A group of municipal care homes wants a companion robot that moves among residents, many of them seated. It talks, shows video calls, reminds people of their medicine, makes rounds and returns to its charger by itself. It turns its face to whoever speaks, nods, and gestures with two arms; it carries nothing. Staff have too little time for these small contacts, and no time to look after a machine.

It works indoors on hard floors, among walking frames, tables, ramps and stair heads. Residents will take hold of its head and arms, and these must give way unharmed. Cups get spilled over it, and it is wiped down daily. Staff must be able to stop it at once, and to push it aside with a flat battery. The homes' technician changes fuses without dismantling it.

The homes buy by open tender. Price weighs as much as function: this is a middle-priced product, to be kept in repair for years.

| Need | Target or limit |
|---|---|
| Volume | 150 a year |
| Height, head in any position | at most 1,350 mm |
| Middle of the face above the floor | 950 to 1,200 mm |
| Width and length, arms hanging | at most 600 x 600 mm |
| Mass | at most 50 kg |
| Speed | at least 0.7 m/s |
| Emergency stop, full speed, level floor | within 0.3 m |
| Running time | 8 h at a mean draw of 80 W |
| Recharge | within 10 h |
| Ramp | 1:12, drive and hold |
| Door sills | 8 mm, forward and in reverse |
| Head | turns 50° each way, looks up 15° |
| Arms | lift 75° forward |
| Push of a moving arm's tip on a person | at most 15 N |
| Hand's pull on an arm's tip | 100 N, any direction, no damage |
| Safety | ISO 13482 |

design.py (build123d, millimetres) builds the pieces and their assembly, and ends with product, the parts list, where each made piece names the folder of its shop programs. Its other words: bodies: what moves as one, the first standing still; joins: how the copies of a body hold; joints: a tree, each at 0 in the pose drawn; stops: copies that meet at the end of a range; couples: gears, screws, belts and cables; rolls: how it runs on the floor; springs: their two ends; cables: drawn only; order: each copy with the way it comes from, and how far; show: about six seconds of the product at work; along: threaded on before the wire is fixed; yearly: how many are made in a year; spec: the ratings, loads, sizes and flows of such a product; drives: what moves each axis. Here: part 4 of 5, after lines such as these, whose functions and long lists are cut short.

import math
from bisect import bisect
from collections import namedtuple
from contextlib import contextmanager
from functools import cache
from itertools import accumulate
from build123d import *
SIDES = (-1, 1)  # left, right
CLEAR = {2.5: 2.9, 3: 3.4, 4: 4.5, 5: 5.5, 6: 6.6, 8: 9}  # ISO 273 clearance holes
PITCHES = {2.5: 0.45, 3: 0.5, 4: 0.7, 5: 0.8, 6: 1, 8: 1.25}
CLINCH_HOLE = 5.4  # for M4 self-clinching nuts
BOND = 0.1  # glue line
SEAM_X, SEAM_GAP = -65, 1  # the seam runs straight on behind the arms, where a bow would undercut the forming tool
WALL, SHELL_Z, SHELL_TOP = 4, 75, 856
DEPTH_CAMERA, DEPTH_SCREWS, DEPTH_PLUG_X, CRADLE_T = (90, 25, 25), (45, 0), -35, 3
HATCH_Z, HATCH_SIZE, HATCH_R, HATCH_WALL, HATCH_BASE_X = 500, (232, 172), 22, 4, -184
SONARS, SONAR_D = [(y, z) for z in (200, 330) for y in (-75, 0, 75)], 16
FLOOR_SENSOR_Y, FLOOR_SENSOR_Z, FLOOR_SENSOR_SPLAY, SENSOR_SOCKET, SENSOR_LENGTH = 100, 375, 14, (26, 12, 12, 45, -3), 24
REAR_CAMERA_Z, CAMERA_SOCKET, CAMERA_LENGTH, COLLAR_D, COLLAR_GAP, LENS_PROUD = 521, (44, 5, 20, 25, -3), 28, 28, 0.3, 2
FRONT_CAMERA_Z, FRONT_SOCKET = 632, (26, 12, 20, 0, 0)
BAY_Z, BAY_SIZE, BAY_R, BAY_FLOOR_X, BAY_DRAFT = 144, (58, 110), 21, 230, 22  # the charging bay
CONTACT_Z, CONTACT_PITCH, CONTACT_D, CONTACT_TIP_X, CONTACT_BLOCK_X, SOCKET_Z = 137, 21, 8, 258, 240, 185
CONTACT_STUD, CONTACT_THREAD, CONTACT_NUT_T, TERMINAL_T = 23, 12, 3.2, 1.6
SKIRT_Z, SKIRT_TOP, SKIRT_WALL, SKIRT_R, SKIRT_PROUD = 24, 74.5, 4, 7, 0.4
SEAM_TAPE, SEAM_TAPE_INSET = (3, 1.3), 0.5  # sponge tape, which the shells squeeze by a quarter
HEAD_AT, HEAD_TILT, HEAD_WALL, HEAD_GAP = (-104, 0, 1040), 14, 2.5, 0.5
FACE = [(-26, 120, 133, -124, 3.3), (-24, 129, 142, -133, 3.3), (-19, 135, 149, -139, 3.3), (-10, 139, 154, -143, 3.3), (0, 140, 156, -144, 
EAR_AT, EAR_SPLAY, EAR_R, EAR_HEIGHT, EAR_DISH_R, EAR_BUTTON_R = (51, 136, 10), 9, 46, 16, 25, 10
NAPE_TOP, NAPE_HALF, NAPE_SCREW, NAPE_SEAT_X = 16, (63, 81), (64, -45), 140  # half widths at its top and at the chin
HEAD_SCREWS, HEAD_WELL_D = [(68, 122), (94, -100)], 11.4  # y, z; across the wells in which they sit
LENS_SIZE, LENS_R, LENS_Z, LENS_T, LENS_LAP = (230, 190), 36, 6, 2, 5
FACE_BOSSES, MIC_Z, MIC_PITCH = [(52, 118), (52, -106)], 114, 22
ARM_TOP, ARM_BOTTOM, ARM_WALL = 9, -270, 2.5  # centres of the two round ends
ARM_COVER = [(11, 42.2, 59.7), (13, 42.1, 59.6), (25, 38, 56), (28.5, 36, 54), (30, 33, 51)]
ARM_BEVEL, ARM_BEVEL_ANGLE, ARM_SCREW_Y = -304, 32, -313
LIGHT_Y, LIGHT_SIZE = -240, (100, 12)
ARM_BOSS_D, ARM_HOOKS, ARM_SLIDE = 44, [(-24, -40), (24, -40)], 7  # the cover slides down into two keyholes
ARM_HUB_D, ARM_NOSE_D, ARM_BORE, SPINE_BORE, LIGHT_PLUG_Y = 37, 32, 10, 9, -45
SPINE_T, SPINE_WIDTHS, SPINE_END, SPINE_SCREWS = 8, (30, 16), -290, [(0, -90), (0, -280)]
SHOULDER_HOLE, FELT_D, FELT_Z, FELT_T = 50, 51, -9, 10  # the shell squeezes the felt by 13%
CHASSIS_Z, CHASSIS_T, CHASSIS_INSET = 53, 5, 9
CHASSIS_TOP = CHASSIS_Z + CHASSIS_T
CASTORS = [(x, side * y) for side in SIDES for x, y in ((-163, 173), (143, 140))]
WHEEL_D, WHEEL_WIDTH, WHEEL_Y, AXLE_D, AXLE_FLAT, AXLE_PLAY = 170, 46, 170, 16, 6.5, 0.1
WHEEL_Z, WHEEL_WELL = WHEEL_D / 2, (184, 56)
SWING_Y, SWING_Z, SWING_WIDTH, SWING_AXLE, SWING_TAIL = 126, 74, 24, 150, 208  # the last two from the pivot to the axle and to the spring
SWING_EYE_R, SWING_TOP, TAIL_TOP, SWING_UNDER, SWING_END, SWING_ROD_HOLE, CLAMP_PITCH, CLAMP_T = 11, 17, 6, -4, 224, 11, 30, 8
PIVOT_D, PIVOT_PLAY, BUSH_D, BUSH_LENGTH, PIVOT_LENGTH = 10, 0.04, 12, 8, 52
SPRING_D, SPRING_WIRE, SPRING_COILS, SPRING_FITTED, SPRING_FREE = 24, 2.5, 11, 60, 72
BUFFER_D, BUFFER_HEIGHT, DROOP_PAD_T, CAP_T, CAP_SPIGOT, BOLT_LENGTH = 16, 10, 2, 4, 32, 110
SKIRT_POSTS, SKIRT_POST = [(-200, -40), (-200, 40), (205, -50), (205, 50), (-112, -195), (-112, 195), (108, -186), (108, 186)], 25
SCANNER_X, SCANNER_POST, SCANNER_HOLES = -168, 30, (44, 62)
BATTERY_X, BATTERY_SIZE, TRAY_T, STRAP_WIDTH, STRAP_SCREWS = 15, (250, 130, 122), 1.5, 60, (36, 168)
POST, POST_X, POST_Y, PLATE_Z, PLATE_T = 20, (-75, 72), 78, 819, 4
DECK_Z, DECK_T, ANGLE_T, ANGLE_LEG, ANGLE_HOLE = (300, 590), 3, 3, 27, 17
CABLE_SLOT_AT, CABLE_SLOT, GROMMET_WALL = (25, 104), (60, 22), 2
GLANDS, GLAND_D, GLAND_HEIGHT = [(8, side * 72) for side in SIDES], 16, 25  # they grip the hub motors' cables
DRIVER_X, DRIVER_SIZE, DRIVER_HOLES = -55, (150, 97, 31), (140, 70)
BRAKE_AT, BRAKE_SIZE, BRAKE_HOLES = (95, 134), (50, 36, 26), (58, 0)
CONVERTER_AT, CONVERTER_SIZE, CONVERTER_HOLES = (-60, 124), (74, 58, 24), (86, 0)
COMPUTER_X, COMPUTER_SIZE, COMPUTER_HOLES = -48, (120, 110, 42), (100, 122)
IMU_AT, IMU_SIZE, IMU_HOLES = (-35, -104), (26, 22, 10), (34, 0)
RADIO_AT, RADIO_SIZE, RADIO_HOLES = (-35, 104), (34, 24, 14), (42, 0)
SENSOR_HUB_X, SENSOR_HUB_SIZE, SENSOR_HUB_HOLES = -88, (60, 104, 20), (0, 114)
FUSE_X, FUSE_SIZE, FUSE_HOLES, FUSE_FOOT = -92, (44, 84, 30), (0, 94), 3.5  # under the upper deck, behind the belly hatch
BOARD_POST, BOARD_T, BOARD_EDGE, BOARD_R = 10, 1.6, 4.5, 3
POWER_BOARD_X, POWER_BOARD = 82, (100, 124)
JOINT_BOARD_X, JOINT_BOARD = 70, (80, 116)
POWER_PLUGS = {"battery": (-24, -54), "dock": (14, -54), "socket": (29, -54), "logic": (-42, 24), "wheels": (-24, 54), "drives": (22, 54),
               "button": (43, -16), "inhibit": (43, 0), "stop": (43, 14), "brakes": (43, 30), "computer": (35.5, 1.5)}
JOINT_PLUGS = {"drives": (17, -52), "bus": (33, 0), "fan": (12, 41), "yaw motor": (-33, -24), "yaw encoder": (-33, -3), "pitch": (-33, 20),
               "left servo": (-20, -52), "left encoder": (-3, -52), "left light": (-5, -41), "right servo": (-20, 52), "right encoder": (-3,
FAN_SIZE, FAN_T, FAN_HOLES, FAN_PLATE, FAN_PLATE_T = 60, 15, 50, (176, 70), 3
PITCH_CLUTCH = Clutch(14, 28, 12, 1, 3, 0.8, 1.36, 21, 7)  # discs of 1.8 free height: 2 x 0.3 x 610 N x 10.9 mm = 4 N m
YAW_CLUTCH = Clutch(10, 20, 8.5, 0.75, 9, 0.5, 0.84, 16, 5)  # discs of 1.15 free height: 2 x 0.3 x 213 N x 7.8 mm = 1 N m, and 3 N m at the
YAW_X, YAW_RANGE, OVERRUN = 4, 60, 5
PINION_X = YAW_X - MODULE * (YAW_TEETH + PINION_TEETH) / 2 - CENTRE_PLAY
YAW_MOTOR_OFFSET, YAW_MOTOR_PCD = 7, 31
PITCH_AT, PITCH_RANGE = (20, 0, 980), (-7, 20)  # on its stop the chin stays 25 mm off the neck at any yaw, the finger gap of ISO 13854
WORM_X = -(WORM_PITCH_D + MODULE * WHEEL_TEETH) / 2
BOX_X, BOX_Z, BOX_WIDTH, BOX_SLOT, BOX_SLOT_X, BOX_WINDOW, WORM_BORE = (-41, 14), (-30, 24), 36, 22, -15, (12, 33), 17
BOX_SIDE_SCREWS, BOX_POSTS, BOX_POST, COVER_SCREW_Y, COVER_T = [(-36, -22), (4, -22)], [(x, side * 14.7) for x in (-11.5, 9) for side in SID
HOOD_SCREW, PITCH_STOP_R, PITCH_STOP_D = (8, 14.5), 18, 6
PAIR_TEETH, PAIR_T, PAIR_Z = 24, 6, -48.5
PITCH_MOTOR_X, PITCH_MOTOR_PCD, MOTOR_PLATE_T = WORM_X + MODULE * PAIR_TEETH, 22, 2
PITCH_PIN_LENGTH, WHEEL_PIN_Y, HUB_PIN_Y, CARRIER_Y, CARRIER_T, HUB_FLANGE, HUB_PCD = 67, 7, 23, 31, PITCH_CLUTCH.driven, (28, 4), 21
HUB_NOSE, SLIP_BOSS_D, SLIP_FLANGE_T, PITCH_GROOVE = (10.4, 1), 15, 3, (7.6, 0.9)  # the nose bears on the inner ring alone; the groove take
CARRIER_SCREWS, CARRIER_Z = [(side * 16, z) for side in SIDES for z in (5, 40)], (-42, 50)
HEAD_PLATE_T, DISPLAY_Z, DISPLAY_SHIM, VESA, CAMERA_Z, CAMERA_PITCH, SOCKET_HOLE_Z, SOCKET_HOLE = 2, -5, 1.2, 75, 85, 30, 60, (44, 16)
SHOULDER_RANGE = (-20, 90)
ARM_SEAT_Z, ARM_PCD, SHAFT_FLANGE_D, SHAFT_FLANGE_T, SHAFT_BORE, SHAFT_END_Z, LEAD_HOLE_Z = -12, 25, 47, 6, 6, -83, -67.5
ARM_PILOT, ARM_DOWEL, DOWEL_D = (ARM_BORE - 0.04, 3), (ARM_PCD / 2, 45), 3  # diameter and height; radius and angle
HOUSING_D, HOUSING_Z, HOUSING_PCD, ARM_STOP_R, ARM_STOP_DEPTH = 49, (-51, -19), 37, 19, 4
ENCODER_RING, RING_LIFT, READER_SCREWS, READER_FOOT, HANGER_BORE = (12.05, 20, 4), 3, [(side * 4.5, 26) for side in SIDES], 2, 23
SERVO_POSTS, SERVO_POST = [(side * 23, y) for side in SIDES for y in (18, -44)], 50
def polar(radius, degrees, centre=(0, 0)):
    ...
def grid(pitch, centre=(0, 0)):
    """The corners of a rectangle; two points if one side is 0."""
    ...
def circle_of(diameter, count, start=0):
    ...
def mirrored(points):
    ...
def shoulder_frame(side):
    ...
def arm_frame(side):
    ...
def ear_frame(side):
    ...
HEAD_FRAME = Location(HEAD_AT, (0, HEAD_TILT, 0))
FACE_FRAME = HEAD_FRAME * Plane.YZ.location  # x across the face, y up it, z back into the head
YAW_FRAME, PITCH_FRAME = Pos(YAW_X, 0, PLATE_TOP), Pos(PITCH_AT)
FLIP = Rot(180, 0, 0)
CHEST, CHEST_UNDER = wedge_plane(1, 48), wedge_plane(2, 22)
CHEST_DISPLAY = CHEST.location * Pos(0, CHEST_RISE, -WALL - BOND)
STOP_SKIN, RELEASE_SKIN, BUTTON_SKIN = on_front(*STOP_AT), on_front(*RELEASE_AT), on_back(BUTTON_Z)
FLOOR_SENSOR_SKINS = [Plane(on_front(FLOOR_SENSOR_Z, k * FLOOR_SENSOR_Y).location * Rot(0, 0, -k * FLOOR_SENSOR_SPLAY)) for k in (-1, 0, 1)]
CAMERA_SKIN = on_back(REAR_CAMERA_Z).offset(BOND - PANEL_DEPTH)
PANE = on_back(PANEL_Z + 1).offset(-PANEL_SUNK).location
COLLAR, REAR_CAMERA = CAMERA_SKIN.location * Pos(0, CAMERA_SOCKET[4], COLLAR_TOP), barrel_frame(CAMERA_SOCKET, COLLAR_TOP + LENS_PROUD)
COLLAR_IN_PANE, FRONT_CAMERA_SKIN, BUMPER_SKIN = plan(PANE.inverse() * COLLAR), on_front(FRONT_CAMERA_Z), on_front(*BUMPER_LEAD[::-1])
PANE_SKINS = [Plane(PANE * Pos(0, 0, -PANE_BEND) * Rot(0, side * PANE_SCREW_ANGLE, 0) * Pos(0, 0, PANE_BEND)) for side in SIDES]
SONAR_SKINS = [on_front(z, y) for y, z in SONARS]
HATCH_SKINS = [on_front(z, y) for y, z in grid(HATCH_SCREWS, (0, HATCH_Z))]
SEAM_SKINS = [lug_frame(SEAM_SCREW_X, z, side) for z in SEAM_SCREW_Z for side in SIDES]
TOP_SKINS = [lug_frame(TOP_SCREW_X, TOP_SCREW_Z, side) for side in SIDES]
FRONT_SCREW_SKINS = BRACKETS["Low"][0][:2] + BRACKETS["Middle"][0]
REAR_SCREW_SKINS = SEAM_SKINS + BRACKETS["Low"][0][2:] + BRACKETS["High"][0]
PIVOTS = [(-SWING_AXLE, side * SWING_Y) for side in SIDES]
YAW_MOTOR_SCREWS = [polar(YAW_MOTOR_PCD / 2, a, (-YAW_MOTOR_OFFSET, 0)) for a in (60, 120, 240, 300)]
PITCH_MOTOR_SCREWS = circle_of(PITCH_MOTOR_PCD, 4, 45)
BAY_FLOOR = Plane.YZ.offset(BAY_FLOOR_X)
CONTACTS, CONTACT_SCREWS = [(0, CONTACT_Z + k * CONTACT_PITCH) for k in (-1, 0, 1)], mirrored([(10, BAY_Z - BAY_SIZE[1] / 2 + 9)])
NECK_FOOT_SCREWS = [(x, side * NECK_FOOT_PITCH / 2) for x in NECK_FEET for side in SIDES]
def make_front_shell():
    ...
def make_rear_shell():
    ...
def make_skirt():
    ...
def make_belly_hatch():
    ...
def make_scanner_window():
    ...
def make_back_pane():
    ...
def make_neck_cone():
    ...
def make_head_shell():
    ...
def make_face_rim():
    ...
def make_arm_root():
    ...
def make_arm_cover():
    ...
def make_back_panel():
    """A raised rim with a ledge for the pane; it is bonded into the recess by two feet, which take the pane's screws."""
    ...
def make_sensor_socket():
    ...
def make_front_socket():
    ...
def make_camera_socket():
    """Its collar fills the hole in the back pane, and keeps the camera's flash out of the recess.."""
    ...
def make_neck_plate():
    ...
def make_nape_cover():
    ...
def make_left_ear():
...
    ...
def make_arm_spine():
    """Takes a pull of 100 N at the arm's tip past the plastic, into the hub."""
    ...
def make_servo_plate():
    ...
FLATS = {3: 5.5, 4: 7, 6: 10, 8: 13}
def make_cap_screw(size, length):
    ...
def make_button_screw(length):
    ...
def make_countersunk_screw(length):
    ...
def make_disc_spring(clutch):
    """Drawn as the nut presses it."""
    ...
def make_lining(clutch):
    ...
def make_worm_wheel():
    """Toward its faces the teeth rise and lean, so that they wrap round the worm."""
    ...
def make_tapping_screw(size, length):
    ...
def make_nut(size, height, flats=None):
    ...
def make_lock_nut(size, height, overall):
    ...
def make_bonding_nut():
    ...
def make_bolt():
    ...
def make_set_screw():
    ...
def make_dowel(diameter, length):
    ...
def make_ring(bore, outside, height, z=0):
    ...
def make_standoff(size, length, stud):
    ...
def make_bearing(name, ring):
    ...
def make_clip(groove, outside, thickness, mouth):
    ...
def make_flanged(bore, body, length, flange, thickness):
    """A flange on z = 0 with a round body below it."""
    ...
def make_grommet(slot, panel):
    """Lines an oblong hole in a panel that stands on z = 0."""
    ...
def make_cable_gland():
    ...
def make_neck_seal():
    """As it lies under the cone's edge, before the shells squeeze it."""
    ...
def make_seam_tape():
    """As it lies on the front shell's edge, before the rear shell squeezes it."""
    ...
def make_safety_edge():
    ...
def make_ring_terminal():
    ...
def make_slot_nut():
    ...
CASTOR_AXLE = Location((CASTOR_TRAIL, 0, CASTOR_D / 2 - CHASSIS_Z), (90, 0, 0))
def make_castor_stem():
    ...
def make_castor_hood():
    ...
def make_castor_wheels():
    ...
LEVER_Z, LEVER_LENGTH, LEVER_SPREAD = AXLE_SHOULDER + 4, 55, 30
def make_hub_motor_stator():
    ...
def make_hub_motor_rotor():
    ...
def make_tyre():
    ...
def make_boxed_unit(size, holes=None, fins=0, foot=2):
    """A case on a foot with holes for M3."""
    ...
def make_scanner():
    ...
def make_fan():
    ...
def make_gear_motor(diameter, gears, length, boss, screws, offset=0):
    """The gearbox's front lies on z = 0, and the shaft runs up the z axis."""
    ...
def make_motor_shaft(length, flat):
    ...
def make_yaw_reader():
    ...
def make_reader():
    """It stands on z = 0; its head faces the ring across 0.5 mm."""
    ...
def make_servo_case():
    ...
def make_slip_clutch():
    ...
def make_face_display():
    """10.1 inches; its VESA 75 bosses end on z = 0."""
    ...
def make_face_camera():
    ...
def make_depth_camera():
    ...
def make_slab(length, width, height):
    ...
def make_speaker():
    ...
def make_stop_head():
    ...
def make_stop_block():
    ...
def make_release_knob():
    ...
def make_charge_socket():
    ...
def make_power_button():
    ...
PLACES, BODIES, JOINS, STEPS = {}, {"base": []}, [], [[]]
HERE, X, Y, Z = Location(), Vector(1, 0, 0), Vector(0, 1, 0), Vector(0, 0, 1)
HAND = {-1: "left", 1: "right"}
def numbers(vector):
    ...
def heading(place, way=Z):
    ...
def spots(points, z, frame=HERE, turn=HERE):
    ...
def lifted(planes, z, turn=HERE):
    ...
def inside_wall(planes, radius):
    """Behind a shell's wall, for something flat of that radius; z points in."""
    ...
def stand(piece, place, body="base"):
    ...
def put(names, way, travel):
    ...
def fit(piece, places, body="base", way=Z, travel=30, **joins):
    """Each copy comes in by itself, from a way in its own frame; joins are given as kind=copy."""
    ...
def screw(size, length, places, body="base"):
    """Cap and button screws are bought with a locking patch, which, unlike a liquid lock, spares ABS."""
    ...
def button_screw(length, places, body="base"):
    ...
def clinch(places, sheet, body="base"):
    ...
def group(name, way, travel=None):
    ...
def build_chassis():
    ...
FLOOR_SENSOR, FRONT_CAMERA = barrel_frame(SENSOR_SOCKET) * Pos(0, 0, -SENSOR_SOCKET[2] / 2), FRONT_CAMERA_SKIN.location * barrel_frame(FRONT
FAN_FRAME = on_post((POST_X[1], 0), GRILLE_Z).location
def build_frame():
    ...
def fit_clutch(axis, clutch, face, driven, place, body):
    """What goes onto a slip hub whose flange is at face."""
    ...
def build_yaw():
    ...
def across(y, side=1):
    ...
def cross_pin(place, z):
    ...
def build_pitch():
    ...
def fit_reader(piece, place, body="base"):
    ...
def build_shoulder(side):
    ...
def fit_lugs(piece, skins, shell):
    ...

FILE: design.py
def build_shells():
    with group("skirt", -Z, 90):
        skirt = fit("Skirt", HERE)
        for side in SIDES:
            fit(f"{HAND[side].title()} toe", HERE, way=Vector(-1, side, 0).normalized(), glue=skirt)
        fit("Safety edge", HERE, way=-X, glue=skirt)
    button_screw(10, spots(SKIRT_POSTS, SKIRT_Z, turn=FLIP))
    with group("neck cone", Z, 200):
        cone = fit("Neck cone", HERE)
        for piece in ("Front neck foot", "Rear neck foot"):
            fit(piece, HERE, way=-Z, travel=60, glue=cone)
        fit("Neck plate", HERE, way=X, glue=cone)
        fit("Neck seal", HERE, way=-Z, travel=40, glue=cone)
    fit("Tapping screw 2.9x13", spots(NECK_FOOT_SCREWS, PLATE_Z, turn=FLIP), travel=15)
    fit("Fan", FAN_FRAME * Pos(0, 0, FAN_PLATE_T))
    screw(4, 20, spots(grid((FAN_HOLES, FAN_HOLES)), FAN_PLATE_T + FAN_T, FAN_FRAME))
    with group("front", -X, 220):
        shell = fit("Front shell", HERE)
        fit("Scanner window", HERE, way=X, travel=200, glue=shell)
        fit_lugs("Lower seam lug", SEAM_SKINS, shell)
        fit("Sonar", lifted(SONAR_SKINS, 0), travel=20, glue=shell)
        for skin in FLOOR_SENSOR_SKINS:
            socket = fit("Sensor socket", skin.location, travel=20, glue=shell)
            fit("Floor sensor", skin.location * FLOOR_SENSOR, way=-Z, glue=socket)
        put([stand("Stop button", STOP_SKIN.location), stand("Stop button head", STOP_SKIN.location)], STOP_SKIN.z_dir, 30)
        fit("Stop button nut", inside_wall([STOP_SKIN], 14.5))
        fit("Stop contact block", STOP_SKIN.location * Pos(0, 0, -16) * FLIP)
        put([stand("Brake release", RELEASE_SKIN.location), stand("Brake release knob", RELEASE_SKIN.location)], RELEASE_SKIN.z_dir, 30)
        fit("Brake release nut", inside_wall([RELEASE_SKIN], 14.5))
        fit("Brake release drum", RELEASE_SKIN.location * Pos(0, 0, -16) * FLIP)
        socket = fit("Front socket", FRONT_CAMERA_SKIN.location, travel=20, glue=shell)
        fit("Front camera", FRONT_CAMERA, travel=40, glue=socket)
        fit("Chest display", CHEST_DISPLAY, way=-Z, travel=80, glue=shell)  # by tape round its cover glass
        with group("depth camera", -CHEST_UNDER.z_dir, 60):
            seat = CHEST_UNDER.location * Pos(0, 0, -WALL - BOND)
            fit("Camera cradle", seat, glue=shell)
            fit("Depth camera", seat, way=-Y)
            screw(3, 6, spots(grid(DEPTH_SCREWS), -DEPTH_CAMERA[2] - CRADLE_T, seat, FLIP))
        fit("Bonding nut", inside_wall(HATCH_SKINS, 8), travel=15, glue=shell)
        fit("Belly hatch", HERE, way=-X)
        button_screw(16, lifted(HATCH_SKINS, HATCH_WALL + BOND))
        for side in SIDES:
            fit("Seam tape", Location((SEAM_X + (SEAM_TAPE[1] - SEAM_GAP) / 2, 0, 0), (0, 0, 90 - 90 * side)), way=X * side, glue=shell)
    button_screw(10, lifted(FRONT_SCREW_SKINS, 0))
    with group("rear", X, 330):
        shell = fit("Rear shell", HERE)
        fit_lugs("Upper seam lug", TOP_SKINS, shell)
        socket = fit("Camera socket", CAMERA_SKIN.location, glue=shell)
        fit("Rear camera", CAMERA_SKIN.location * REAR_CAMERA, way=-Z, travel=40, glue=socket)
        fit("Back panel", HERE, way=X, travel=60, glue=shell)
        fit("Back pane", PANE)
        fit("Tapping screw 2.9x9.5", lifted(PANE_SKINS, 0), travel=12)
        fit("Collar tab", HERE, way=X, glue=shell)
        floor = BAY_FLOOR.location
        fit("Contact block", HERE, way=X)
        screw(3, 12, spots(CONTACT_SCREWS, 3, floor))
        fit("Nut M3", spots(CONTACT_SCREWS, -WALL, floor, FLIP), travel=12)
        fit("Charging pin", spots(CONTACTS, CONTACT_BLOCK_X - BAY_FLOOR_X, floor))
        fit("Nut M4", spots(CONTACTS, -WALL, floor, FLIP), travel=12)
        fit("Ring terminal", [floor * Pos(*at, -WALL - CONTACT_NUT_T) * FLIP * Rot(0, 0, turn) for at, turn in zip(CONTACTS, (180, 0, 180))], travel=12)
        fit("Nut M4", spots(CONTACTS, -WALL - CONTACT_NUT_T - TERMINAL_T, floor, FLIP), travel=12)
        fit("Charge socket", spots([(0, SOCKET_Z)], 0, floor))
        fit("Socket nut", spots([(0, SOCKET_Z)], -WALL, floor, FLIP), travel=15)
        fit("Power button", BUTTON_SKIN.location)
        fit("Button nut", inside_wall([BUTTON_SKIN], 14.5))
    button_screw(10, lifted(REAR_SCREW_SKINS, 0))
    fit("Countersunk screw M4x10, nylon patch", lifted(TOP_SKINS, 0), travel=15)


def build_head():
    face, left = across(SLIP_FACE_Y), across(0, -1)
    with group("pitch clutch", Y, 60):
        hub = fit("Slip hub", face, "head")
        fit_clutch("Pitch", PITCH_CLUTCH, face, "Right head carrier", FACE_FRAME, "head")
    fit("Spring pin", cross_pin(across(0), HUB_PIN_Y), "head", press=hub)
    fit_reader("Pitch encoder", PITCH_FRAME * PITCH_READER, "neck")
    with group("head hub", -Y, 40):
        hub = fit("Head hub", left, "head")
        fit("Pitch encoder ring", left * Pos(0, 0, BOX_WIDTH / 2 + RING_LIFT), "head", -Z, glue=hub)
    fit("Circlip 8", left * Pos(0, 0, CARRIER_Y), "head", travel=10)
    fit("Left head carrier", FACE_FRAME, "head", -X)
    screw(3, 8, spots(circle_of(HUB_PCD, 4, 45), CARRIER_Y + CARRIER_T, left), "head")
    for side in SIDES:
        fit("Stop pin 6x24", across(side * BOX_SLOT / 2, side) * Pos(0, PITCH_STOP_R), "neck", press="Pitch gearbox-1")
    plate, back = FACE_FRAME * Pos(0, 0, -HEAD_PLATE_T), heading(FACE_FRAME)
    with group("face", -back, 80):
        sheet = fit("Head plate", plate, "head")
        clinch(spots(mirrored(HEAD_SCREWS) + CARRIER_SCREWS, 0, plate, FLIP), sheet, "head")
        fit("Head grommet", plate * Pos(0, SOCKET_HOLE_Z), "head")
        fit("Display shim", spots(DISPLAY_SCREWS, 0, plate, FLIP), "head")
        display = fit("Face display", plate * Pos(0, DISPLAY_Z, -DISPLAY_SHIM), "head", -Z)
        screw(4, 10, spots(DISPLAY_SCREWS, 0, FACE_FRAME), "head")
        fit("Face camera", plate * Pos(0, CAMERA_Z), "head", -Z)
        screw(3, 6, spots(CAMERA_SCREWS, 0, FACE_FRAME), "head")
        with group("face rim", -back, 40):
            rim, behind = fit("Face rim", HEAD_FRAME, "head"), FACE[0][0] + HEAD_WALL + BOND
            window = fit("Face window", FACE_FRAME * Pos(0, LENS_Z, behind), "head", glue=rim)
            JOINS.append([window, display, "glue"])  # by optical film all over, so that the panel feels a finger through the window
            fit("Microphone array", FACE_FRAME * Pos(0, MIC_Z, behind) * FLIP, "head", -Z, glue=rim)
        fit("Tapping screw 2.9x9.5", spots(mirrored(FACE_BOSSES), 0, FACE_FRAME), "head", travel=12)
    screw(4, 8, spots(CARRIER_SCREWS, CARRIER_T, FACE_FRAME), "head")
    fit("Knuckle cover", PITCH_FRAME, "neck", travel=60)
    screw(3, 8, spots(HOOD_SCREWS, BOX_Z[1] + 2, PITCH_FRAME), "neck")
    with group("skull", [back * 6, X * 260]):
        shell = fit("Head shell", HEAD_FRAME, "head")
        for side in SIDES:
            seat = HEAD_FRAME * ear_frame(side)
            with group(f"{HAND[side]} ear", heading(seat), 30):
                ear = fit(f"{HAND[side].title()} ear", HEAD_FRAME, "head", glue=shell)
                fit("Speaker", seat * Pos(0, 0, EAR_HEIGHT - 8.5), "head", -Z, glue=ear)
    fit("Cap screw M4x8, nylon patch", spots(mirrored(HEAD_SCREWS), HEAD_WALL, FACE_FRAME), "head", travel=150)
    fit("Nape cover", HEAD_FRAME, "head", X, 60)
    fit("Tapping screw 2.9x9.5", spots(mirrored([NAPE_SCREW]), NAPE_SEAT_X + HEAD_WALL, FACE_FRAME), "head")


def build_arm(side):
    frame, arm = arm_frame(side), f"{HAND[side]} arm"
    with group(f"{arm} root", heading(frame), 30):
        root = fit("Arm root", frame, arm)
        fit("Felt ring", frame * Pos(0, 0, FELT_Z), arm, -Z, glue=root)
        fit("Arm hub", frame * Pos(0, 0, ARM_SEAT_Z), arm)
        spine = fit("Arm spine", frame * Pos(0, 0, SPINE_Z), arm)
        fit("Spine grommet", frame * Pos(0, 0, SPINE_Z + SPINE_T), arm, travel=8, glue=spine)
        button_screw(10, spots(SPINE_SCREWS, SPINE_Z - ARM_WALL, frame, FLIP), arm)
        fit("Arm light", frame * Pos(0, LIGHT_Y, SPINE_Z + SPINE_T + BOND) * FLIP, arm, -Z, glue=spine)
        fit("Light plug", frame * Pos(0, LIGHT_PLUG_Y, SPINE_Z + SPINE_T + BOND) * FLIP, arm, -Z, glue=spine)
    screw(3, 35, spots(circle_of(ARM_PCD, 4), SPINE_Z + SPINE_T, frame), arm)
    with group(f"{arm} cover", [heading(frame, Y) * ARM_SLIDE, heading(frame) * 30]):
        cover = fit("Arm cover", frame, arm)
        fit("Arm lens", frame * Pos(0, LIGHT_Y, ARM_COVER[-1][0] - ARM_WALL - BOND - LENS_T), arm, -Z, glue=cover)
        fit("Tapping screw 2.9x9.5", spots(ARM_HOOKS, SPINE_Z - ARM_WALL, frame, FLIP), arm, travel=12)  # driven down to a gauge; their heads are the hooks
    fit("Tapping screw 2.2x9.5", frame * Pos(0, ARM_SCREW_Y, ARM_COVER[0][0] + ARM_WALL), arm)


build_chassis()
build_frame()
build_yaw()
build_pitch()
for side in SIDES:
    build_shoulder(side)
build_shells()
build_head()
for side in SIDES:
    build_arm(side)


def copies(piece, shape):
    return [place * shape for place in PLACES[piece]]


if __name__ == "__main__":
    assembly = Compound(children=[
        *copies("Chassis plate", make_chassis_plate()),  # Chassis plate
        *copies("Castor stem", make_castor_stem()),  # Castor stem
        *copies("Castor hood", make_castor_hood()),  # Castor hood
        *copies("Castor wheels", make_castor_wheels()),  # Castor wheels
        *copies("Lock nut M8", make_lock_nut(8, 6.8, 9.2)),  # Lock nut M8
        *copies("Pivot block", make_pivot_block()),  # Pivot block
        *copies("Cap screw M5x16, nylon patch", make_cap_screw(5, 16)),  # Cap screw M5x16, nylon patch
        *copies("Spring bolt, thread lock", make_bolt()),  # Spring bolt, thread lock
        *copies("Rubber buffer", make_ring(CLEAR[6], BUFFER_D, BUFFER_HEIGHT)),  # Rubber buffer
        *copies("Droop pad", make_ring(CLEAR[6], BUFFER_D, DROOP_PAD_T)),  # Droop pad
        *copies("Swing arm", make_swing_arm()),  # Swing arm
        *copies("Pivot bush", make_flanged(PIVOT_D, BUSH_D, BUSH_LENGTH, 18, 1)),  # Pivot bush
        *copies("Pivot pin", make_pivot_pin()),  # Pivot pin
        *copies("Pivot clip", make_clip(8, 16, 1, 6.5)),  # Pivot clip
        *copies("Hub motor stator", make_hub_motor_stator()),  # Hub motor stator
        *copies("Hub motor rotor", make_hub_motor_rotor()),  # Hub motor rotor
        *copies("Tyre", make_tyre()),  # Tyre
        *copies("Axle clamp", make_axle_clamp()),  # Axle clamp
        *copies("Cap screw M6x16, nylon patch", make_cap_screw(6, 16)),  # Cap screw M6x16, nylon patch
        *copies("Wheel spring", make_wheel_spring()),  # Wheel spring
        *copies("Spring cap", make_spring_cap()),  # Spring cap
        *copies("Lock nut M6", make_lock_nut(6, 5.2, 7)),  # Lock nut M6
        *copies("Drop sensor", make_ring(0, 8, 45)),  # Drop sensor
        *copies("Sensor nut", make_nut(8, 4)),  # Sensor nut
        *copies("Standoff M3x30", make_standoff(3, SCANNER_POST, 6)),  # Standoff M3x30
        *copies("Laser scanner", make_scanner()),  # Laser scanner
        *copies("Cap screw M3x6, nylon patch", make_cap_screw(3, 6)),  # Cap screw M3x6, nylon patch
        *copies("Battery tray", make_battery_tray()),  # Battery tray
        *copies("Battery", make_boxed_unit(BATTERY_SIZE)),  # Battery
        *copies("Battery pad", make_battery_pad()),  # Battery pad
        *copies("Battery strap", make_battery_strap()),  # Battery strap
        *copies("Cap screw M5x8, nylon patch", make_cap_screw(5, 8)),  # Cap screw M5x8, nylon patch
        *copies("Standoff M4x25", make_standoff(4, SKIRT_POST, 8)),  # Standoff M4x25
        *copies("Low shell bracket", make_low_shell_bracket()),  # Low shell bracket
        *copies("Clinch nut M4", make_flanged(4, CLINCH_HOLE, 0.9, 7.9, 2)),  # Clinch nut M4
        *copies("Cap screw M4x8, nylon patch", make_cap_screw(4, 8)),  # Cap screw M4x8, nylon patch
        *copies("Post", make_post()),  # Post
        *copies("Slot nut", make_slot_nut()),  # Slot nut
        *copies("Deck angle", make_deck_angle()),  # Deck angle
        *copies("Lower deck", make_lower_deck()),  # Lower deck
        *copies("Deck grommet", make_grommet(CABLE_SLOT, DECK_T)),  # Deck grommet
        *copies("Cable gland", make_cable_gland()),  # Cable gland
        *copies("Gland nut", make_nut(GLAND_D, 5, 22)),  # Gland nut
        *copies("Sensor hub", make_boxed_unit(SENSOR_HUB_SIZE, SENSOR_HUB_HOLES)),  # Sensor hub
        *copies("Cap screw M4x10, nylon patch", make_cap_screw(4, 10)),  # Cap screw M4x10, nylon patch
        *copies("Wheel driver", make_boxed_unit(DRIVER_SIZE, DRIVER_HOLES, 7)),  # Wheel driver
        *copies("Brake relay", make_boxed_unit(BRAKE_SIZE, BRAKE_HOLES)),  # Brake relay
        *copies("Drive converter", make_boxed_unit(CONVERTER_SIZE, CONVERTER_HOLES, 5)),  # Drive converter
        *copies("Logic converter", make_boxed_unit(CONVERTER_SIZE, CONVERTER_HOLES, 5)),  # Logic converter
        *copies("Standoff M3x10", make_standoff(3, BOARD_POST, 6)),  # Standoff M3x10
        *copies("Power board", make_power_board()),  # Power board
        *copies("Upper deck", make_upper_deck()),  # Upper deck
        *copies("Fuse block", make_boxed_unit(FUSE_SIZE, FUSE_HOLES, foot=FUSE_FOOT)),  # Fuse block
        *copies("Computer", make_boxed_unit(COMPUTER_SIZE, COMPUTER_HOLES, 9)),  # Computer
        *copies("Inertial sensor", make_boxed_unit(IMU_SIZE, IMU_HOLES)),  # Inertial sensor
        *copies("Radio module", make_boxed_unit(RADIO_SIZE, RADIO_HOLES)),  # Radio module
        *copies("Joint board", make_joint_board()),  # Joint board
        *copies("Middle shell bracket", make_middle_shell_bracket()),  # Middle shell bracket
        *copies("Fan plate", make_fan_plate()),  # Fan plate
        *copies("Shoulder plate", make_shoulder_plate()),  # Shoulder plate
        *copies("High shell bracket", make_high_shell_bracket()),  # High shell bracket
        *copies("Yaw motor", make_gear_motor(37, 26, 72, (12, 6), YAW_MOTOR_SCREWS, YAW_MOTOR_OFFSET)),  # Yaw motor
        *copies("Yaw motor shaft", make_motor_shaft(22, 15)),  # Yaw motor shaft
        *copies("Cap screw M3x8, nylon patch", make_cap_screw(3, 8)),  # Cap screw M3x8, nylon patch
        *copies("Yaw housing", make_yaw_housing()),  # Yaw housing
        *copies("Bearing 6807 outer ring", make_bearing("6807", "outer")),  # Bearing 6807 outer ring
        *copies("Bearing 6807 inner ring", make_bearing("6807", "inner")),  # Bearing 6807 inner ring
        *copies("Stop pin 5x10", make_dowel(5, 10)),  # Stop pin 5x10
        *copies("Yaw sleeve", make_yaw_sleeve()),  # Yaw sleeve
        *copies("Yaw gear", make_yaw_gear()),  # Yaw gear
        *copies("Cap screw M3x12, nylon patch", make_cap_screw(3, 12)),  # Cap screw M3x12, nylon patch
        *copies("Stop pin 5x18", make_dowel(5, 18)),  # Stop pin 5x18
        *copies("Neck upright", make_neck_upright()),  # Neck upright
        *copies("Circlip 35", make_clip(33, 41, 1.5, 5)),  # Circlip 35
        *copies("Yaw encoder", make_yaw_reader()),  # Yaw encoder
        *copies("Cap screw M2.5x6, nylon patch", make_cap_screw(2.5, 6)),  # Cap screw M2.5x6, nylon patch
        *copies("Yaw encoder ring", make_ring(35.05, 47, 6)),  # Yaw encoder ring
        *copies("Yaw slip hub", make_yaw_slip_hub()),  # Yaw slip hub
        *copies("Yaw pinion", make_yaw_pinion()),  # Yaw pinion
        *copies("Yaw lining", make_lining(YAW_CLUTCH)),  # Yaw lining
        *copies("Yaw pressure plate", make_yaw_pressure_plate()),  # Yaw pressure plate
        *copies("Yaw disc spring", make_disc_spring(YAW_CLUTCH)),  # Yaw disc spring
        *copies("Yaw slip nut, thread lock", make_nut(YAW_CLUTCH.seat, YAW_CLUTCH.nut_t, YAW_CLUTCH.nut_flats)),  # Yaw slip nut, thread lock
        *copies("Set screw M3x4, thread lock", make_set_screw()),  # Set screw M3x4, thread lock
        *copies("Pitch gearbox", make_pitch_gearbox()),  # Pitch gearbox
        *copies("Worm", make_worm()),  # Worm
        *copies("Bearing 626 outer ring", make_bearing("626", "outer")),  # Bearing 626 outer ring
        *copies("Bearing 626 inner ring", make_bearing("626", "inner")),  # Bearing 626 inner ring
        *copies("Worm cover", make_worm_cover()),  # Worm cover
        *copies("Bearing 688 outer ring", make_bearing("688", "outer")),  # Bearing 688 outer ring
        *copies("Bearing 688 inner ring", make_bearing("688", "inner")),  # Bearing 688 inner ring
        *copies("Pitch encoder", make_reader()),  # Pitch encoder
        *copies("Pitch encoder ring", make_ring(*ENCODER_RING)),  # Pitch encoder ring
        *copies("Worm wheel", make_worm_wheel()),  # Worm wheel
        *copies("Slip hub", make_slip_hub()),  # Slip hub
        *copies("Pitch lining", make_lining(PITCH_CLUTCH)),  # Pitch lining
        *copies("Pitch pressure plate", make_pitch_pressure_plate()),  # Pitch pressure plate
        *copies("Pitch disc spring", make_disc_spring(PITCH_CLUTCH)),  # Pitch disc spring
        *copies("Pitch slip nut, thread lock", make_nut(PITCH_CLUTCH.seat, PITCH_CLUTCH.nut_t, PITCH_CLUTCH.nut_flats)),  # Pitch slip nut, thread lock
        *copies("Circlip 8", make_clip(PITCH_GROOVE[0], 10.6, 0.8, 1.5)),  # Circlip 8
        *copies("Pitch pin", make_pitch_pin()),  # Pitch pin
        *copies("Spring pin", make_ring(1.8, 3, 16, -16)),  # Spring pin
        *copies("Pitch gear", make_pitch_gear()),  # Pitch gear
        *copies("Standoff M3x20", make_standoff(3, BOX_POST, 6)),  # Standoff M3x20
        *copies("Motor plate", make_motor_plate()),  # Motor plate
        *copies("Pitch motor", make_gear_motor(28, 28, 68, (14, 2), PITCH_MOTOR_SCREWS)),  # Pitch motor
        *copies("Pitch motor shaft", make_motor_shaft(15, 12)),  # Pitch motor shaft
        *copies("Shoulder housing", make_shoulder_housing()),  # Shoulder housing
        *copies("Bearing 6001 outer ring", make_bearing("6001", "outer")),  # Bearing 6001 outer ring
        *copies("Bearing 6001 inner ring", make_bearing("6001", "inner")),  # Bearing 6001 inner ring
        *copies("Dowel 3x10", make_dowel(DOWEL_D, 10)),  # Dowel 3x10
        *copies("Arm encoder ring", make_ring(*ENCODER_RING)),  # Arm encoder ring
        *copies("Arm encoder", make_reader()),  # Arm encoder
        *copies("Shoulder shaft", make_shoulder_shaft()),  # Shoulder shaft
        *copies("Circlip 12", make_clip(11.5, 15.5, 1, 2)),  # Circlip 12
        *copies("Shaft grommet", make_flanged(4, 5.95, 3, 8, 1)),  # Shaft grommet
        *copies("Shoulder hanger", make_shoulder_hanger()),  # Shoulder hanger
        *copies("Standoff M4x50", make_standoff(4, SERVO_POST, 8)),  # Standoff M4x50
        *copies("Slip clutch", make_slip_clutch()),  # Slip clutch
        *copies("Servo plate", make_servo_plate()),  # Servo plate
        *copies("Shoulder servo", make_servo_case()),  # Shoulder servo
        *copies("Shoulder servo spline", make_ring(0, 8, 14.4, 3.6)),  # Shoulder servo spline
        *copies("Skirt", make_skirt()),  # Skirt
        *copies("Left toe", make_left_toe()),  # Left toe
        *copies("Right toe", make_right_toe()),  # Right toe
        *copies("Safety edge", make_safety_edge()),  # Safety edge
        *copies("Button screw M4x10, nylon patch", make_button_screw(10)),  # Button screw M4x10, nylon patch
        *copies("Neck cone", make_neck_cone()),  # Neck cone
        *copies("Front neck foot", make_front_neck_foot()),  # Front neck foot
        *copies("Rear neck foot", make_rear_neck_foot()),  # Rear neck foot
        *copies("Neck plate", make_neck_plate()),  # Neck plate
        *copies("Neck seal", make_neck_seal()),  # Neck seal
        *copies("Tapping screw 2.9x13", make_tapping_screw(2.9, 13)),  # Tapping screw 2.9x13
        *copies("Fan", make_fan()),  # Fan
        *copies("Cap screw M4x20, nylon patch", make_cap_screw(4, 20)),  # Cap screw M4x20, nylon patch
        *copies("Front shell", make_front_shell()),  # Front shell
        *copies("Scanner window", make_scanner_window()),  # Scanner window
        *copies("Lower seam lug", make_lower_seam_lug()),  # Lower seam lug
        *copies("Insert M4", make_ring(4, 5, 6, -6)),  # Insert M4
        *copies("Upper seam lug", make_upper_seam_lug()),  # Upper seam lug
        *copies("Sonar", make_flanged(0, SONAR_D - BOND, 12, 18, 0.8)),  # Sonar
        *copies("Sensor socket", make_sensor_socket()),  # Sensor socket
        *copies("Floor sensor", make_ring(0, SENSOR_SOCKET[2], SENSOR_LENGTH, -SENSOR_LENGTH)),  # Floor sensor
        *copies("Brake release", make_flanged(0, 22, 16, 29, 8)),  # Brake release
        *copies("Brake release knob", make_release_knob()),  # Brake release knob
        *copies("Brake release nut", make_nut(22, 3, 25)),  # Brake release nut
        *copies("Brake release drum", make_ring(0, 36, 20)),  # Brake release drum
        *copies("Front socket", make_front_socket()),  # Front socket
        *copies("Front camera", make_ring(0, FRONT_SOCKET[2], CAMERA_LENGTH, -CAMERA_LENGTH)),  # Front camera
        *copies("Chest display", make_slab(121, 76, 8)),  # Chest display
        *copies("Camera cradle", make_camera_cradle()),  # Camera cradle
        *copies("Depth camera", make_depth_camera()),  # Depth camera
        *copies("Bonding nut", make_bonding_nut()),  # Bonding nut
        *copies("Belly hatch", make_belly_hatch()),  # Belly hatch
        *copies("Button screw M4x16, nylon patch", make_button_screw(16)),  # Button screw M4x16, nylon patch
        *copies("Seam tape", make_seam_tape()),  # Seam tape
        *copies("Rear shell", make_rear_shell()),  # Rear shell
        *copies("Back panel", make_back_panel()),  # Back panel
        *copies("Back pane", make_back_pane()),  # Back pane
        *copies("Camera socket", make_camera_socket()),  # Camera socket
        *copies("Rear camera", make_ring(0, CAMERA_SOCKET[2], CAMERA_LENGTH, -CAMERA_LENGTH)),  # Rear camera
        *copies("Countersunk screw M4x10, nylon patch", make_countersunk_screw(10)),  # Countersunk screw M4x10, nylon patch
        *copies("Collar tab", make_collar_tab()),  # Collar tab
        *copies("Contact block", make_contact_block()),  # Contact block
        *copies("Nut M3", make_nut(3, 2.4)),  # Nut M3
        *copies("Charging pin", make_charging_pin()),  # Charging pin
        *copies("Nut M4", make_nut(4, CONTACT_NUT_T)),  # Nut M4
        *copies("Ring terminal", make_ring_terminal()),  # Ring terminal
        *copies("Charge socket", make_charge_socket()),  # Charge socket
        *copies("Socket nut", make_nut(12, 2.5, 15)),  # Socket nut
        *copies("Power button", make_power_button()),  # Power button
        *copies("Button nut", make_nut(22, 3, 25)),  # Button nut
        *copies("Stop button", make_flanged(0, 22, 16, 29, 8)),  # Stop button

        *copies("Stop button head", make_stop_head()),  # Stop button head
        *copies("Stop button nut", make_nut(22, 3, 25)),  # Stop button nut
        *copies("Stop contact block", make_stop_block()),  # Stop contact block
        *copies("Knuckle cover", make_knuckle_cover()),  # Knuckle cover
        *copies("Head hub", make_head_hub()),  # Head hub
        *copies("Head plate", make_head_plate()),  # Head plate
        *copies("Head grommet", make_grommet(SOCKET_HOLE, HEAD_PLATE_T)),  # Head grommet
        *copies("Display shim", make_ring(4.1, 8, DISPLAY_SHIM)),  # Display shim
        *copies("Face display", make_face_display()),  # Face display
        *copies("Face camera", make_face_camera()),  # Face camera
        *copies("Face rim", make_face_rim()),  # Face rim
        *copies("Face window", make_face_window()),  # Face window
        *copies("Microphone array", make_slab(80, 10, 4)),  # Microphone array
        *copies("Tapping screw 2.9x9.5", make_tapping_screw(2.9, 9.5)),  # Tapping screw 2.9x9.5
        *copies("Left head carrier", make_left_head_carrier()),  # Left head carrier
        *copies("Right head carrier", make_right_head_carrier()),  # Right head carrier
        *copies("Stop pin 6x24", make_dowel(6, 24)),  # Stop pin 6x24
        *copies("Head shell", make_head_shell()),  # Head shell
        *copies("Left ear", make_left_ear()),  # Left ear
        *copies("Speaker", make_speaker()),  # Speaker
        *copies("Right ear", make_right_ear()),  # Right ear
        *copies("Nape cover", make_nape_cover()),  # Nape cover
        *copies("Arm root", make_arm_root()),  # Arm root
        *copies("Felt ring", make_felt_ring()),  # Felt ring
        *copies("Arm hub", make_arm_hub()),  # Arm hub
        *copies("Arm spine", make_arm_spine()),  # Arm spine
        *copies("Spine grommet", make_flanged(6, SPINE_BORE - 0.05, SPINE_T, 12, 1)),  # Spine grommet
        *copies("Arm light", make_slab(8, LIGHT_SIZE[0], 3)),  # Arm light
        *copies("Light plug", make_slab(6, 12, 4)),  # Light plug
        *copies("Cap screw M3x35, nylon patch", make_cap_screw(3, 35)),  # Cap screw M3x35, nylon patch
        *copies("Arm cover", make_arm_cover()),  # Arm cover
        *copies("Arm lens", make_arm_lens()),  # Arm lens
        *copies("Tapping screw 2.2x9.5", make_tapping_screw(2.2, 9.5)),  # Tapping screw 2.2x9.5
    ])


# ================================================================ the product
ABS, NYLON, STEEL, SHEET, ALLOY, ALLOY_SHEET, SHAFT_STEEL = "ABS", "PA12", "mild steel S235", "steel DC01", "aluminium 6061-T6", "aluminium 5052-H32", "stainless steel 303"
WHITE, GREY, DARK, ZINC = "#f3f2ee paint", "#77756f paint", "#45423e paint", "zinc steel"
MADE = [
    (ABS, WHITE, ["Front shell", "Rear shell", "Belly hatch", "Head shell", "Face rim", "Arm root", "Arm cover"]),
    (ABS, GREY, ["Skirt"]), (ABS, "#5f5a52 paint", ["Neck cone"]), (NYLON, DARK, ["Back panel"]),
    ("acrylic", "#16181c plastic", ["Scanner window"]), ("acrylic", "#4d443d plastic", ["Back pane"]), ("acrylic", "clear", ["Face window"]), ("acrylic", "#8b8b8f plastic", ["Arm lens"]),
    (NYLON, WHITE, ["Nape cover", "Left ear", "Right ear", "Collar tab", "Contact block", "Sensor socket", "Front socket", "Neck plate"]),
    (NYLON, "#9a9a98 paint", ["Left toe", "Right toe"]), (NYLON, DARK, ["Knuckle cover", "Camera socket"]),
    (NYLON, "white plastic", ["Lower seam lug", "Upper seam lug", "Front neck foot", "Rear neck foot", "Camera cradle"]),
    (STEEL, ZINC, ["Chassis plate", "Pivot block", "Swing arm", "Axle clamp", "Deck angle", "Neck upright", "Low shell bracket", "Middle shell bracket", "High shell bracket", "Worm cover"]),
    ("structural steel S355", ZINC, ["Shoulder hanger"]), (SHEET, ZINC, ["Battery tray", "Battery strap", "Motor plate", "Servo plate", "Lower deck", "Upper deck"]),
    (ALLOY_SHEET, "aluminium", ["Fan plate", "Head plate", "Left head carrier", "Right head carrier"]),
    (ALLOY, "aluminium", ["Shoulder plate", "Spring cap", "Yaw housing", "Yaw sleeve", "Pitch gearbox", "Shoulder housing", "Arm hub", "Arm spine"]),
    ("aluminium 6063-T6", "aluminium", ["Post"]),
    (SHAFT_STEEL, "stainless steel", ["Pivot pin"]), ("stainless steel 304", "stainless steel", ["Pitch pressure plate", "Yaw pressure plate"]),
    ("alloy steel 42CrMo4", "blackened steel", ["Pitch pin", "Shoulder shaft", "Slip hub", "Yaw slip hub"]), ("alloy steel 42CrMo4", "polished steel", ["Worm"]),
    ("brass C360", "brass", ["Charging pin", "Yaw pinion", "Pitch gear", "Head hub"]), ("acetal (POM)", "white plastic", ["Yaw gear"]),
    ("spring steel", "spring steel", ["Wheel spring"]), ("foam", "black foam", ["Battery pad"]), ("felt", "white felt", ["Felt ring"]),
    ("FR4", "green", ["Power board", "Joint board"]),
]


def thread(size, start, end, male=False, at=(0, 0), pitch=None):
    return {"male": male, "d": size, "pitch": pitch or PITCHES[size], "from": [*at, start], "to": [*at, end]}


def bought(name, grams, finish="black plastic", material="ABS", threads=None, **more):
    return {"bought": name, "grams": grams, "finish": finish, "material": material, **({"threads": threads} if threads else {}), **more}


def standoff(size, length, stud):
    return bought(f"brass hexagon spacer M{size} x {length} with a stud of {stud}", round(0.007 * FLATS[size] ** 2 * length, 1), "brass", "brass",
                  [thread(size, 0, -stud, True), thread(size, length, length - 2 * size)])


CASTOR = "twin wheel castor 40 mm, M8 x 15 stem, 35 kg"
HUB_MOTOR = "hub motor 6.5 inch, 24 V 150 W, 4 N m rated, 10 N m peak, with spring-applied brake 3 N m 24 V 5 W and its hand release lever, Hall sensors, 1024-line encoder and solid tyre"
YAW_MOTOR = "spur gear motor 37 mm, 12 V 4 W, 30 rpm, 0.6 N m, with suppression capacitors"
PITCH_MOTOR = "planetary gear motor 28 mm, 12 V 8 W, 270 rpm, 0.2 N m, with suppression capacitors"
SERVO = "serial bus servo 12 V, 6 N m stall, steel gears, with magnetic encoder"
YAW_ENCODER, ENCODER = (f"absolute magnetic ring encoder, {bore} mm bore, 5 V" for bore in (35, 12))
RELEASE = "rotary control for two Bowden cables, 22 mm hole, quarter turn with a catch at each end, 19 mm stroke, with an NC contact 24 V 3 A"
TOF_CAMERA = "infrared time-of-flight depth camera, 100 x 75 degrees, 20 mm barrel, USB 5 V 1.5 W"
STOP_BUTTON, POWER_BUTTON = "short emergency stop button for a 22 mm hole, twist release, two NC contacts, 24 V 3 A", "panel push button 22 mm, momentary, flush, 5 A, lit green 24 V"
SOCKET, GLAND = "round charging socket M12, 2 pins, 60 V 12 A, with a contact that the plug opens", "cable gland M16 x 1.5, cable 4.5 to 10 mm, nylon, with locknut"
BOUGHT = {
    **{name: {"bought": "ISO4762 " + name.split()[2].strip(",")} for name in PLACES if name.startswith("Cap screw")},
    **{name: {"bought": "ISO7380 " + name.split()[2].strip(","), "finish": "blackened steel"} for name in PLACES if name.startswith("Button screw")},
    **{name: {"bought": "TAPPING " + name.split()[-1]} for name in PLACES if name.startswith("Tapping screw")},
    **{f"Stop pin {d}x{length}": bought(f"hardened dowel pin {d} m6 x {length}, steel, ISO 8734", round(0.0062 * d * d * length, 1), "ground steel", "hardened steel, 60 HRC")
       for d, length in ((5, 10), (5, 18), (6, 24))},
    **{f"Bearing {size} {ring} ring": {"bought": f"BEARING {size}"} for size in ("626", "688", "6001") for ring in ("inner", "outer")},
    **{f"Bearing 6807 {ring} ring": bought("ball bearing 6807-2RS, 35 x 47 x 7", grams, "steel", "bearing steel 100Cr6") for ring, grams in (("inner", 11), ("outer", 18))},
    "Set screw M3x4, thread lock": {"bought": "ISO4026 M3x4"}, "Spring bolt, thread lock": {"bought": f"ISO4017 M6x{BOLT_LENGTH}"}, "Pivot clip": {"bought": "DIN6799 8"},
    "Nut M3": {"bought": "ISO4032 M3"}, "Nut M4": {"bought": "ISO4032 M4"}, "Lock nut M6": {"bought": "ISO7040 M6"}, "Lock nut M8": {"bought": "ISO7040 M8"},
    "Countersunk screw M4x10, nylon patch": {"bought": "ISO10642 M4x10", "finish": "blackened steel"}, "Dowel 3x10": {"bought": "ISO2338 3x10"},
    "Sensor nut": {"bought": "ISO4035 M8x1"}, "Insert M4": {"bought": "INSERT M4x6"}, "Clinch nut M4": {"bought": "CLINCH M4"},
    "Standoff M3x10": standoff(3, BOARD_POST, 6), "Standoff M3x20": standoff(3, BOX_POST, 6), "Standoff M3x30": standoff(3, SCANNER_POST, 6),
    "Standoff M4x25": standoff(4, SKIRT_POST, 8), "Standoff M4x50": standoff(4, SERVO_POST, 8),
    "Slot nut": bought("T-slot nut M5 for 20 x 20 profile, slot 6, with a sprung ball that keeps it where it is set", 2.5, ZINC, "steel", [thread(5, -0.6, -5.1)]),
    "Bonding nut": bought("bonding fastener, M4 collar on a 16 mm base", 2.5, "stainless steel", "stainless steel 316", [thread(4, 0, 6)]),
    "Circlip 8": bought("shaft circlip DIN 471 8 x 0.8, groove 7.6 x 0.9", 0.2, "blackened steel", "spring steel", flexible=True),
    "Circlip 12": bought("shaft circlip DIN 471 12 x 1, groove 11.5 x 1.1", 0.5, "blackened steel", "spring steel", flexible=True),
    "Circlip 35": bought("shaft circlip DIN 471 35 x 1.5, groove 33 x 1.6", 4, "blackened steel", "spring steel", flexible=True),
    "Spring pin": bought("slotted spring pin ISO 8752 3 x 16, heavy duty, 6.32 kN", 0.5, "blackened steel", "spring steel", flexible=True),
    "Pivot bush": bought("flanged composite bush 10 x 12 x 9, flange 18", 3, "bronze", "steel"),
    "Rubber buffer": bought("hollow rubber buffer 16 x 10, bore 6.6", 2, "black rubber", "rubber"),
    "Droop pad": bought("rubber washer 16 x 6.6 x 2", 0.4, "black rubber", "rubber"),
    "Pitch disc spring": bought("disc spring DIN 2093 C, 28 x 14.2 x 0.8, free height 1.8, 801 N", 2.9, "blackened steel", "spring steel"),
    "Yaw disc spring": bought("disc spring DIN 2093 C, 20 x 10.2 x 0.5, free height 1.15, 254 N", 0.9, "blackened steel", "spring steel"),
    "Pitch lining": bought("dry friction lining for slip hubs, 28 x 14.2 x 1.5", 1.3, "brown", "phenolic laminate"),
    "Yaw lining": bought("dry friction lining for slip hubs, 20 x 10.2 x 1.5", 0.7, "brown", "phenolic laminate"),
    "Pitch slip nut, thread lock": {"bought": "ISO4035 M14x1"}, "Yaw slip nut, thread lock": {"bought": "ISO4035 M10x0.75"},
    "Worm wheel": bought("throated bronze worm wheel, module 1, 40 teeth, for a right-hand single-start worm of 14; hub bored 8 and cross-drilled", 80, "bronze", "phosphor bronze"),
    "Neck seal": bought("self-adhesive closed-cell EPDM foam strip 18 x 3, 780 long, trimmed when it is on", 4, "black foam", "foam"),
    "Seam tape": bought("self-adhesive closed-cell EPDM foam tape 3 x 1.3, 800 long", 0.6, "black foam", "foam"),
    "Safety edge": bought("self-adhesive safety edge 20 x 8, 140 long, switches at 10 N, with 8k2 end resistor, 24 V 10 mA", 25, "#77756f rubber", "rubber EPDM"),
    "Display shim": bought("shim ring DIN 988 4 x 8 x 1.2", 0.3, "steel", "steel"),
    "Deck grommet": bought("oblong rubber grommet for a 60 x 22 slot, 3 mm panel", 4, "black rubber", "rubber", flexible=True),
    "Head grommet": bought("oblong rubber grommet for a 44 x 16 slot, 2 mm panel", 3, "black rubber", "rubber", flexible=True),
    "Shaft grommet": bought("slit push-in rubber grommet for a 6 mm hole, bore 4", 0.2, "black rubber", "rubber", flexible=True),
    "Spine grommet": bought("push-in rubber grommet for a 9 mm hole, bore 6", 0.4, "black rubber", "rubber", flexible=True),
    "Cable gland": bought(GLAND, 6, "grey plastic", "PA6", [thread(GLAND_D, 0, -8, True, pitch=1.5)]), "Gland nut": bought(GLAND, 1.5, "grey plastic", "PA6", [thread(GLAND_D, 0, 5, pitch=1.5)]),
    "Ring terminal": bought("bare ring terminal 2.5 mm2, M4", 1.2, "tin", "copper, tinned"),
    "Castor stem": bought(CASTOR, 18, ZINC, "steel", [thread(8, 0, 15, True)]), "Castor hood": bought(CASTOR, 12, "#d9cfb4 plastic", "PA6"),
    "Castor wheels": bought(CASTOR, 35, "#d9cfb4 plastic", "PA6"),
    "Hub motor stator": bought(HUB_MOTOR, 1650, "steel", "steel"), "Hub motor rotor": bought(HUB_MOTOR, 1100, "black paint", "aluminium"),
    "Tyre": bought(HUB_MOTOR, 400, "black rubber", "rubber"),
    "Drop sensor": bought("diffuse infrared sensor M8 x 1, 12 V 0.2 W", 15, "nickel", "brass", [thread(8, 0, 45, True, pitch=1)]),
    "Floor sensor": bought("infrared time-of-flight distance sensor, 12 mm barrel, 1.3 m, 50 Hz, 5 V 0.1 W", 5),
    "Rear camera": bought(TOF_CAMERA, 20), "Front camera": bought(TOF_CAMERA, 20),
    "Laser scanner": bought("2D laser scanner, 12 m, 12 V 2.5 W, class 1", 190),
    "Battery": bought("lithium-ion battery pack 25.9 V 30 Ah, charged at up to 10 A, with protection board, thermistor and 30 A fuse", 6000, "blue plastic"),
    "Wheel driver": bought("dual hub motor driver 24 to 48 V, 2 x 15 A, CAN, with enable input and two brake outputs", 430, "black paint", "aluminium"),
    "Brake relay": bought("relay module, coil 24 V 1.5 W, four changeover contacts of 6 A", 90, "aluminium", "aluminium"),
    "Drive converter": bought("DC-DC converter 24 V to 12 V, 10 A, with enable input", 260, "aluminium", "aluminium"),
    "Logic converter": bought("DC-DC converter 24 V to 12 V, 10 A", 260, "aluminium", "aluminium"),
    "Fuse block": bought("covered block for six blade fuses, with minus bar, 32 V; fuses of 5, 2, 1, 1 and 1 A", 120),
    "Computer": bought("fanless embedded computer 12 V 25 W with CAN, serial port, USB and HDMI", 750, "black paint", "aluminium"),
    "Inertial sensor": bought("six-axis inertial sensor, USB 5 V 0.3 W", 15),
    "Sensor hub": bought("sensor hub for six sonars, three distance sensors and four switch inputs, CAN, 12 V 1 W", 140),
    "Radio module": bought("Wi-Fi and 4G module with antenna, USB 5 V 2 W", 30),
    "Fan": bought("fan 60 x 15, 12 V 1.5 W", 40),
    "Yaw motor": bought(YAW_MOTOR, 195, "steel", "steel", [thread(3, 0, -5, at=at) for at in YAW_MOTOR_SCREWS]), "Yaw motor shaft": bought(YAW_MOTOR, 7, "steel", "steel"),
    "Pitch motor": bought(PITCH_MOTOR, 160, "steel", "steel", [thread(3, 0, -5, at=at) for at in PITCH_MOTOR_SCREWS]),
    "Pitch motor shaft": bought(PITCH_MOTOR, 5, "steel", "steel"),
    "Yaw encoder": bought(YAW_ENCODER, 4), "Yaw encoder ring": bought(YAW_ENCODER, 22, "steel", "steel"),
    "Pitch encoder": bought(ENCODER, 3), "Pitch encoder ring": bought(ENCODER, 5, "steel", "steel"),
    "Arm encoder": bought(ENCODER, 3), "Arm encoder ring": bought(ENCODER, 5, "steel", "steel"),
    "Shoulder servo": bought(SERVO, 155, "black paint", "aluminium"), "Shoulder servo spline": bought(SERVO, 6, "steel", "steel"),
    "Slip clutch": bought("friction slip clutch 3 N m, clamp hub 12 mm, splined bore 8 mm", 40, "steel", "steel"),
    "Sonar": bought("ultrasonic sensor 40 kHz, 16 mm, 5 V 0.1 W", 6, "white plastic"),
    "Chest display": bought("touch display 5 inch, HDMI and USB, 5 V 2 W", 130),
    "Depth camera": bought("stereo depth camera, USB 5 V 2 W", 75, "black paint", "aluminium", [thread(3, -DEPTH_CAMERA[2], 4 - DEPTH_CAMERA[2], at=at) for at in grid(DEPTH_SCREWS)]),
    "Face display": bought("touch display 10.1 inch, open frame, VESA 75, with USB hub and audio amplifier, 12 V 8 W", 480, threads=[thread(4, 0, -8, at=at) for at in grid((VESA, VESA))]),
    "Face camera": bought("camera module 1080p, USB 5 V 1 W", 15, threads=[thread(3, 0, -6, at=at) for at in grid((CAMERA_PITCH, 0))]),
    "Microphone array": bought("linear array of four microphones, USB 5 V 0.5 W", 10),
    "Speaker": bought("speaker 36 mm, 4 ohm 2 W", 12),
    "Arm light": bought("LED light bar 100 x 8, 5 V 0.5 W", 4, "white plastic"),
    "Light plug": bought("keyed wire-to-wire plug and socket, 2 pins at 1.25 mm, 1 A; the plug is 4.3 x 3.2", 0.3, "white plastic", "PA6"),
    "Brake release": bought(RELEASE, 15, "grey plastic", "PA6", [thread(22, 0, -16, True, pitch=1)]), "Brake release knob": bought(RELEASE, 10, material="PA6"),
    "Brake release nut": bought(RELEASE, 3, material="PA6", threads=[thread(22, 0, 3, pitch=1)]), "Brake release drum": bought(RELEASE, 30, material="PA6"),
    "Charge socket": bought(SOCKET, 8, "nickel", "zinc", [thread(12, 0, -12, True, pitch=1)]), "Socket nut": bought(SOCKET, 2, "nickel", "brass", [thread(12, 0, 2.5, pitch=1)]),
    "Power button": bought(POWER_BUTTON, 25, "#2fbf71 plastic", "stainless steel 304", [thread(22, 0, -20, True, pitch=1)]),
    "Button nut": bought(POWER_BUTTON, 4, "nickel", "brass", [thread(22, 0, 3, pitch=1)]),
    "Stop button": bought(STOP_BUTTON, 15, "yellow plastic", threads=[thread(22, 0, -16, True, pitch=1)]), "Stop button head": bought(STOP_BUTTON, 8, "red plastic"),
    "Stop button nut": bought(STOP_BUTTON, 3, threads=[thread(22, 0, 3, pitch=1)]), "Stop contact block": bought(STOP_BUTTON, 25),
}


def hinge(name, on, place, way=Z, moves=None, **more):
    return {"name": name, "type": "hinge", "on": on, "moves": moves or name, "at": numbers(place.position), "axis": numbers(heading(place, way)), **more}


# From pad to buffer a wheel drops 7 mm, of which the foot of a 1:12 ramp asks 6.4, and rises 12.
# The small castors climb a sill of 10 mm forward and 3 mm in reverse: the robot turns to cross one, and its dock has no floor plate
SWING_RANGE = [-round(math.degrees((SWING_Z + SWING_UNDER - CHASSIS_TOP - DROOP_PAD_T) / (SWING_TAIL + BUFFER_D / 2)), 1),
               round(math.degrees((SPRING_FITTED - CAP_SPIGOT - BUFFER_HEIGHT) / (SWING_TAIL + BUFFER_D / 2)), 1)]
JOINTS = [
    *[hinge(f"{HAND[side]} suspension", "base", Pos(*pivot, SWING_Z), -Y, f"{HAND[side]} swing arm", range=SWING_RANGE) for side, pivot in zip(SIDES, PIVOTS)],
    *[hinge(f"{HAND[side]} wheel", f"{HAND[side]} swing arm", Pos(0, side * WHEEL_Y, WHEEL_Z), -Y) for side in SIDES],
    *[hinge(f"castor {k}", "base", place) for k, place in enumerate(spots(CASTORS, CHASSIS_Z - 10), 1)],
    *[hinge(f"castor wheels {k}", f"castor {k}", place * CASTOR_AXLE) for k, place in enumerate(spots(CASTORS, CHASSIS_Z), 1)],
    # the ranges of neck and shoulders are the controller's; their stop pins meet a little further on
    hinge("head yaw", "base", YAW_FRAME, moves="neck", range=[-YAW_RANGE, YAW_RANGE]),
    hinge("yaw pinion", "base", Pos(PINION_X, 0, PLATE_Z)),
    hinge("head pitch", "neck", PITCH_FRAME, Y, "head", range=list(PITCH_RANGE)),
    hinge("worm", "neck", PITCH_FRAME * Pos(WORM_X, 0)),
    hinge("pitch pinion", "neck", PITCH_FRAME * Pos(PITCH_MOTOR_X, 0, PAIR_Z)),
    *[hinge(f"{HAND[side]} shoulder", "base", shoulder_frame(side) * Pos(0, 0, sum(HOUSING_Z) / 2), Z * side, f"{HAND[side]} arm", range=list(SHOULDER_RANGE)) for side in SIDES],
]


def at(frame, point, way=None, body="base"):
    """A point of a cable's way, and its direction there, both given in a frame."""
    return body, (frame * Pos(point)).position, way and heading(frame, Vector(way).normalized())


def via(x, y, z, way=None, body="base"):
    return at(HERE, (x, y, z), way, body)


def cable(d, *points, finish="black rubber"):
    ways = [way or ((point - points[k - 1][1]).normalized() + (points[k + 1][1] - point).normalized()).normalized() for k, (_, point, way) in enumerate(points)]
    return {"d": d, "finish": finish, "through": [[body, [round(v, 1) for v in point], numbers(way)] for (body, point, _), way in zip(points, ways)]}


def plug(name, way=-Z):
    x, z = (POWER_BOARD_X, DECK_Z[0]) if name.startswith("power ") else (JOINT_BOARD_X, DECK_Z[1])
    u, v = POWER_PLUGS[name[6:]] if name.startswith("power ") else JOINT_PLUGS[name]
    return via(x + u, v, z + DECK_T + BOARD_POST + BOARD_T + 6, way)


def slot(deck, side, x, way=Z):
    return via(x, side * CABLE_SLOT_AT[1], DECK_Z[deck], way)


def port(x, y, top, way=-Z):
    return via(x, y, top, way)


DRIVER_TOP, CONVERTER_TOP, COMPUTER_TOP = DECK_Z[0] + DECK_T + DRIVER_SIZE[2], DECK_Z[0] + DECK_T + CONVERTER_SIZE[2], DECK_Z[1] + DECK_T + COMPUTER_SIZE[2]
BRAKE_TOP, HUB_UNDER, TERMINAL_X = DECK_Z[0] + DECK_T + BRAKE_SIZE[2], DECK_Z[0] - SENSOR_HUB_SIZE[2], BAY_FLOOR_X - WALL - CONTACT_NUT_T - 2.1
LEVER_TOP = polar(LEVER_LENGTH - 4, 90 + LEVER_SPREAD / 2, (0, WHEEL_Z))
RED, SIGNAL = "red rubber", "grey rubber"


def into_head(d, y, bore, front, *start):
    """Through the yaw sleeve and past the gearbox to the face display; from the computer, if no other start is given."""
    return cable(d, *(start or [port(0, 3 * y, COMPUTER_TOP, Z)]), via(8, 2 * y, 700), via(*bore, 775, Z), via(*bore, 846, Z, "neck"), via(front, y, 925, Z, "neck"), via(front, y, 985, Z, "neck"),
                 at(FACE_FRAME, (y, 48, 55), body="head"), at(FACE_FRAME, (y, SOCKET_HOLE_Z, -3), -Z, "head"), finish=SIGNAL)
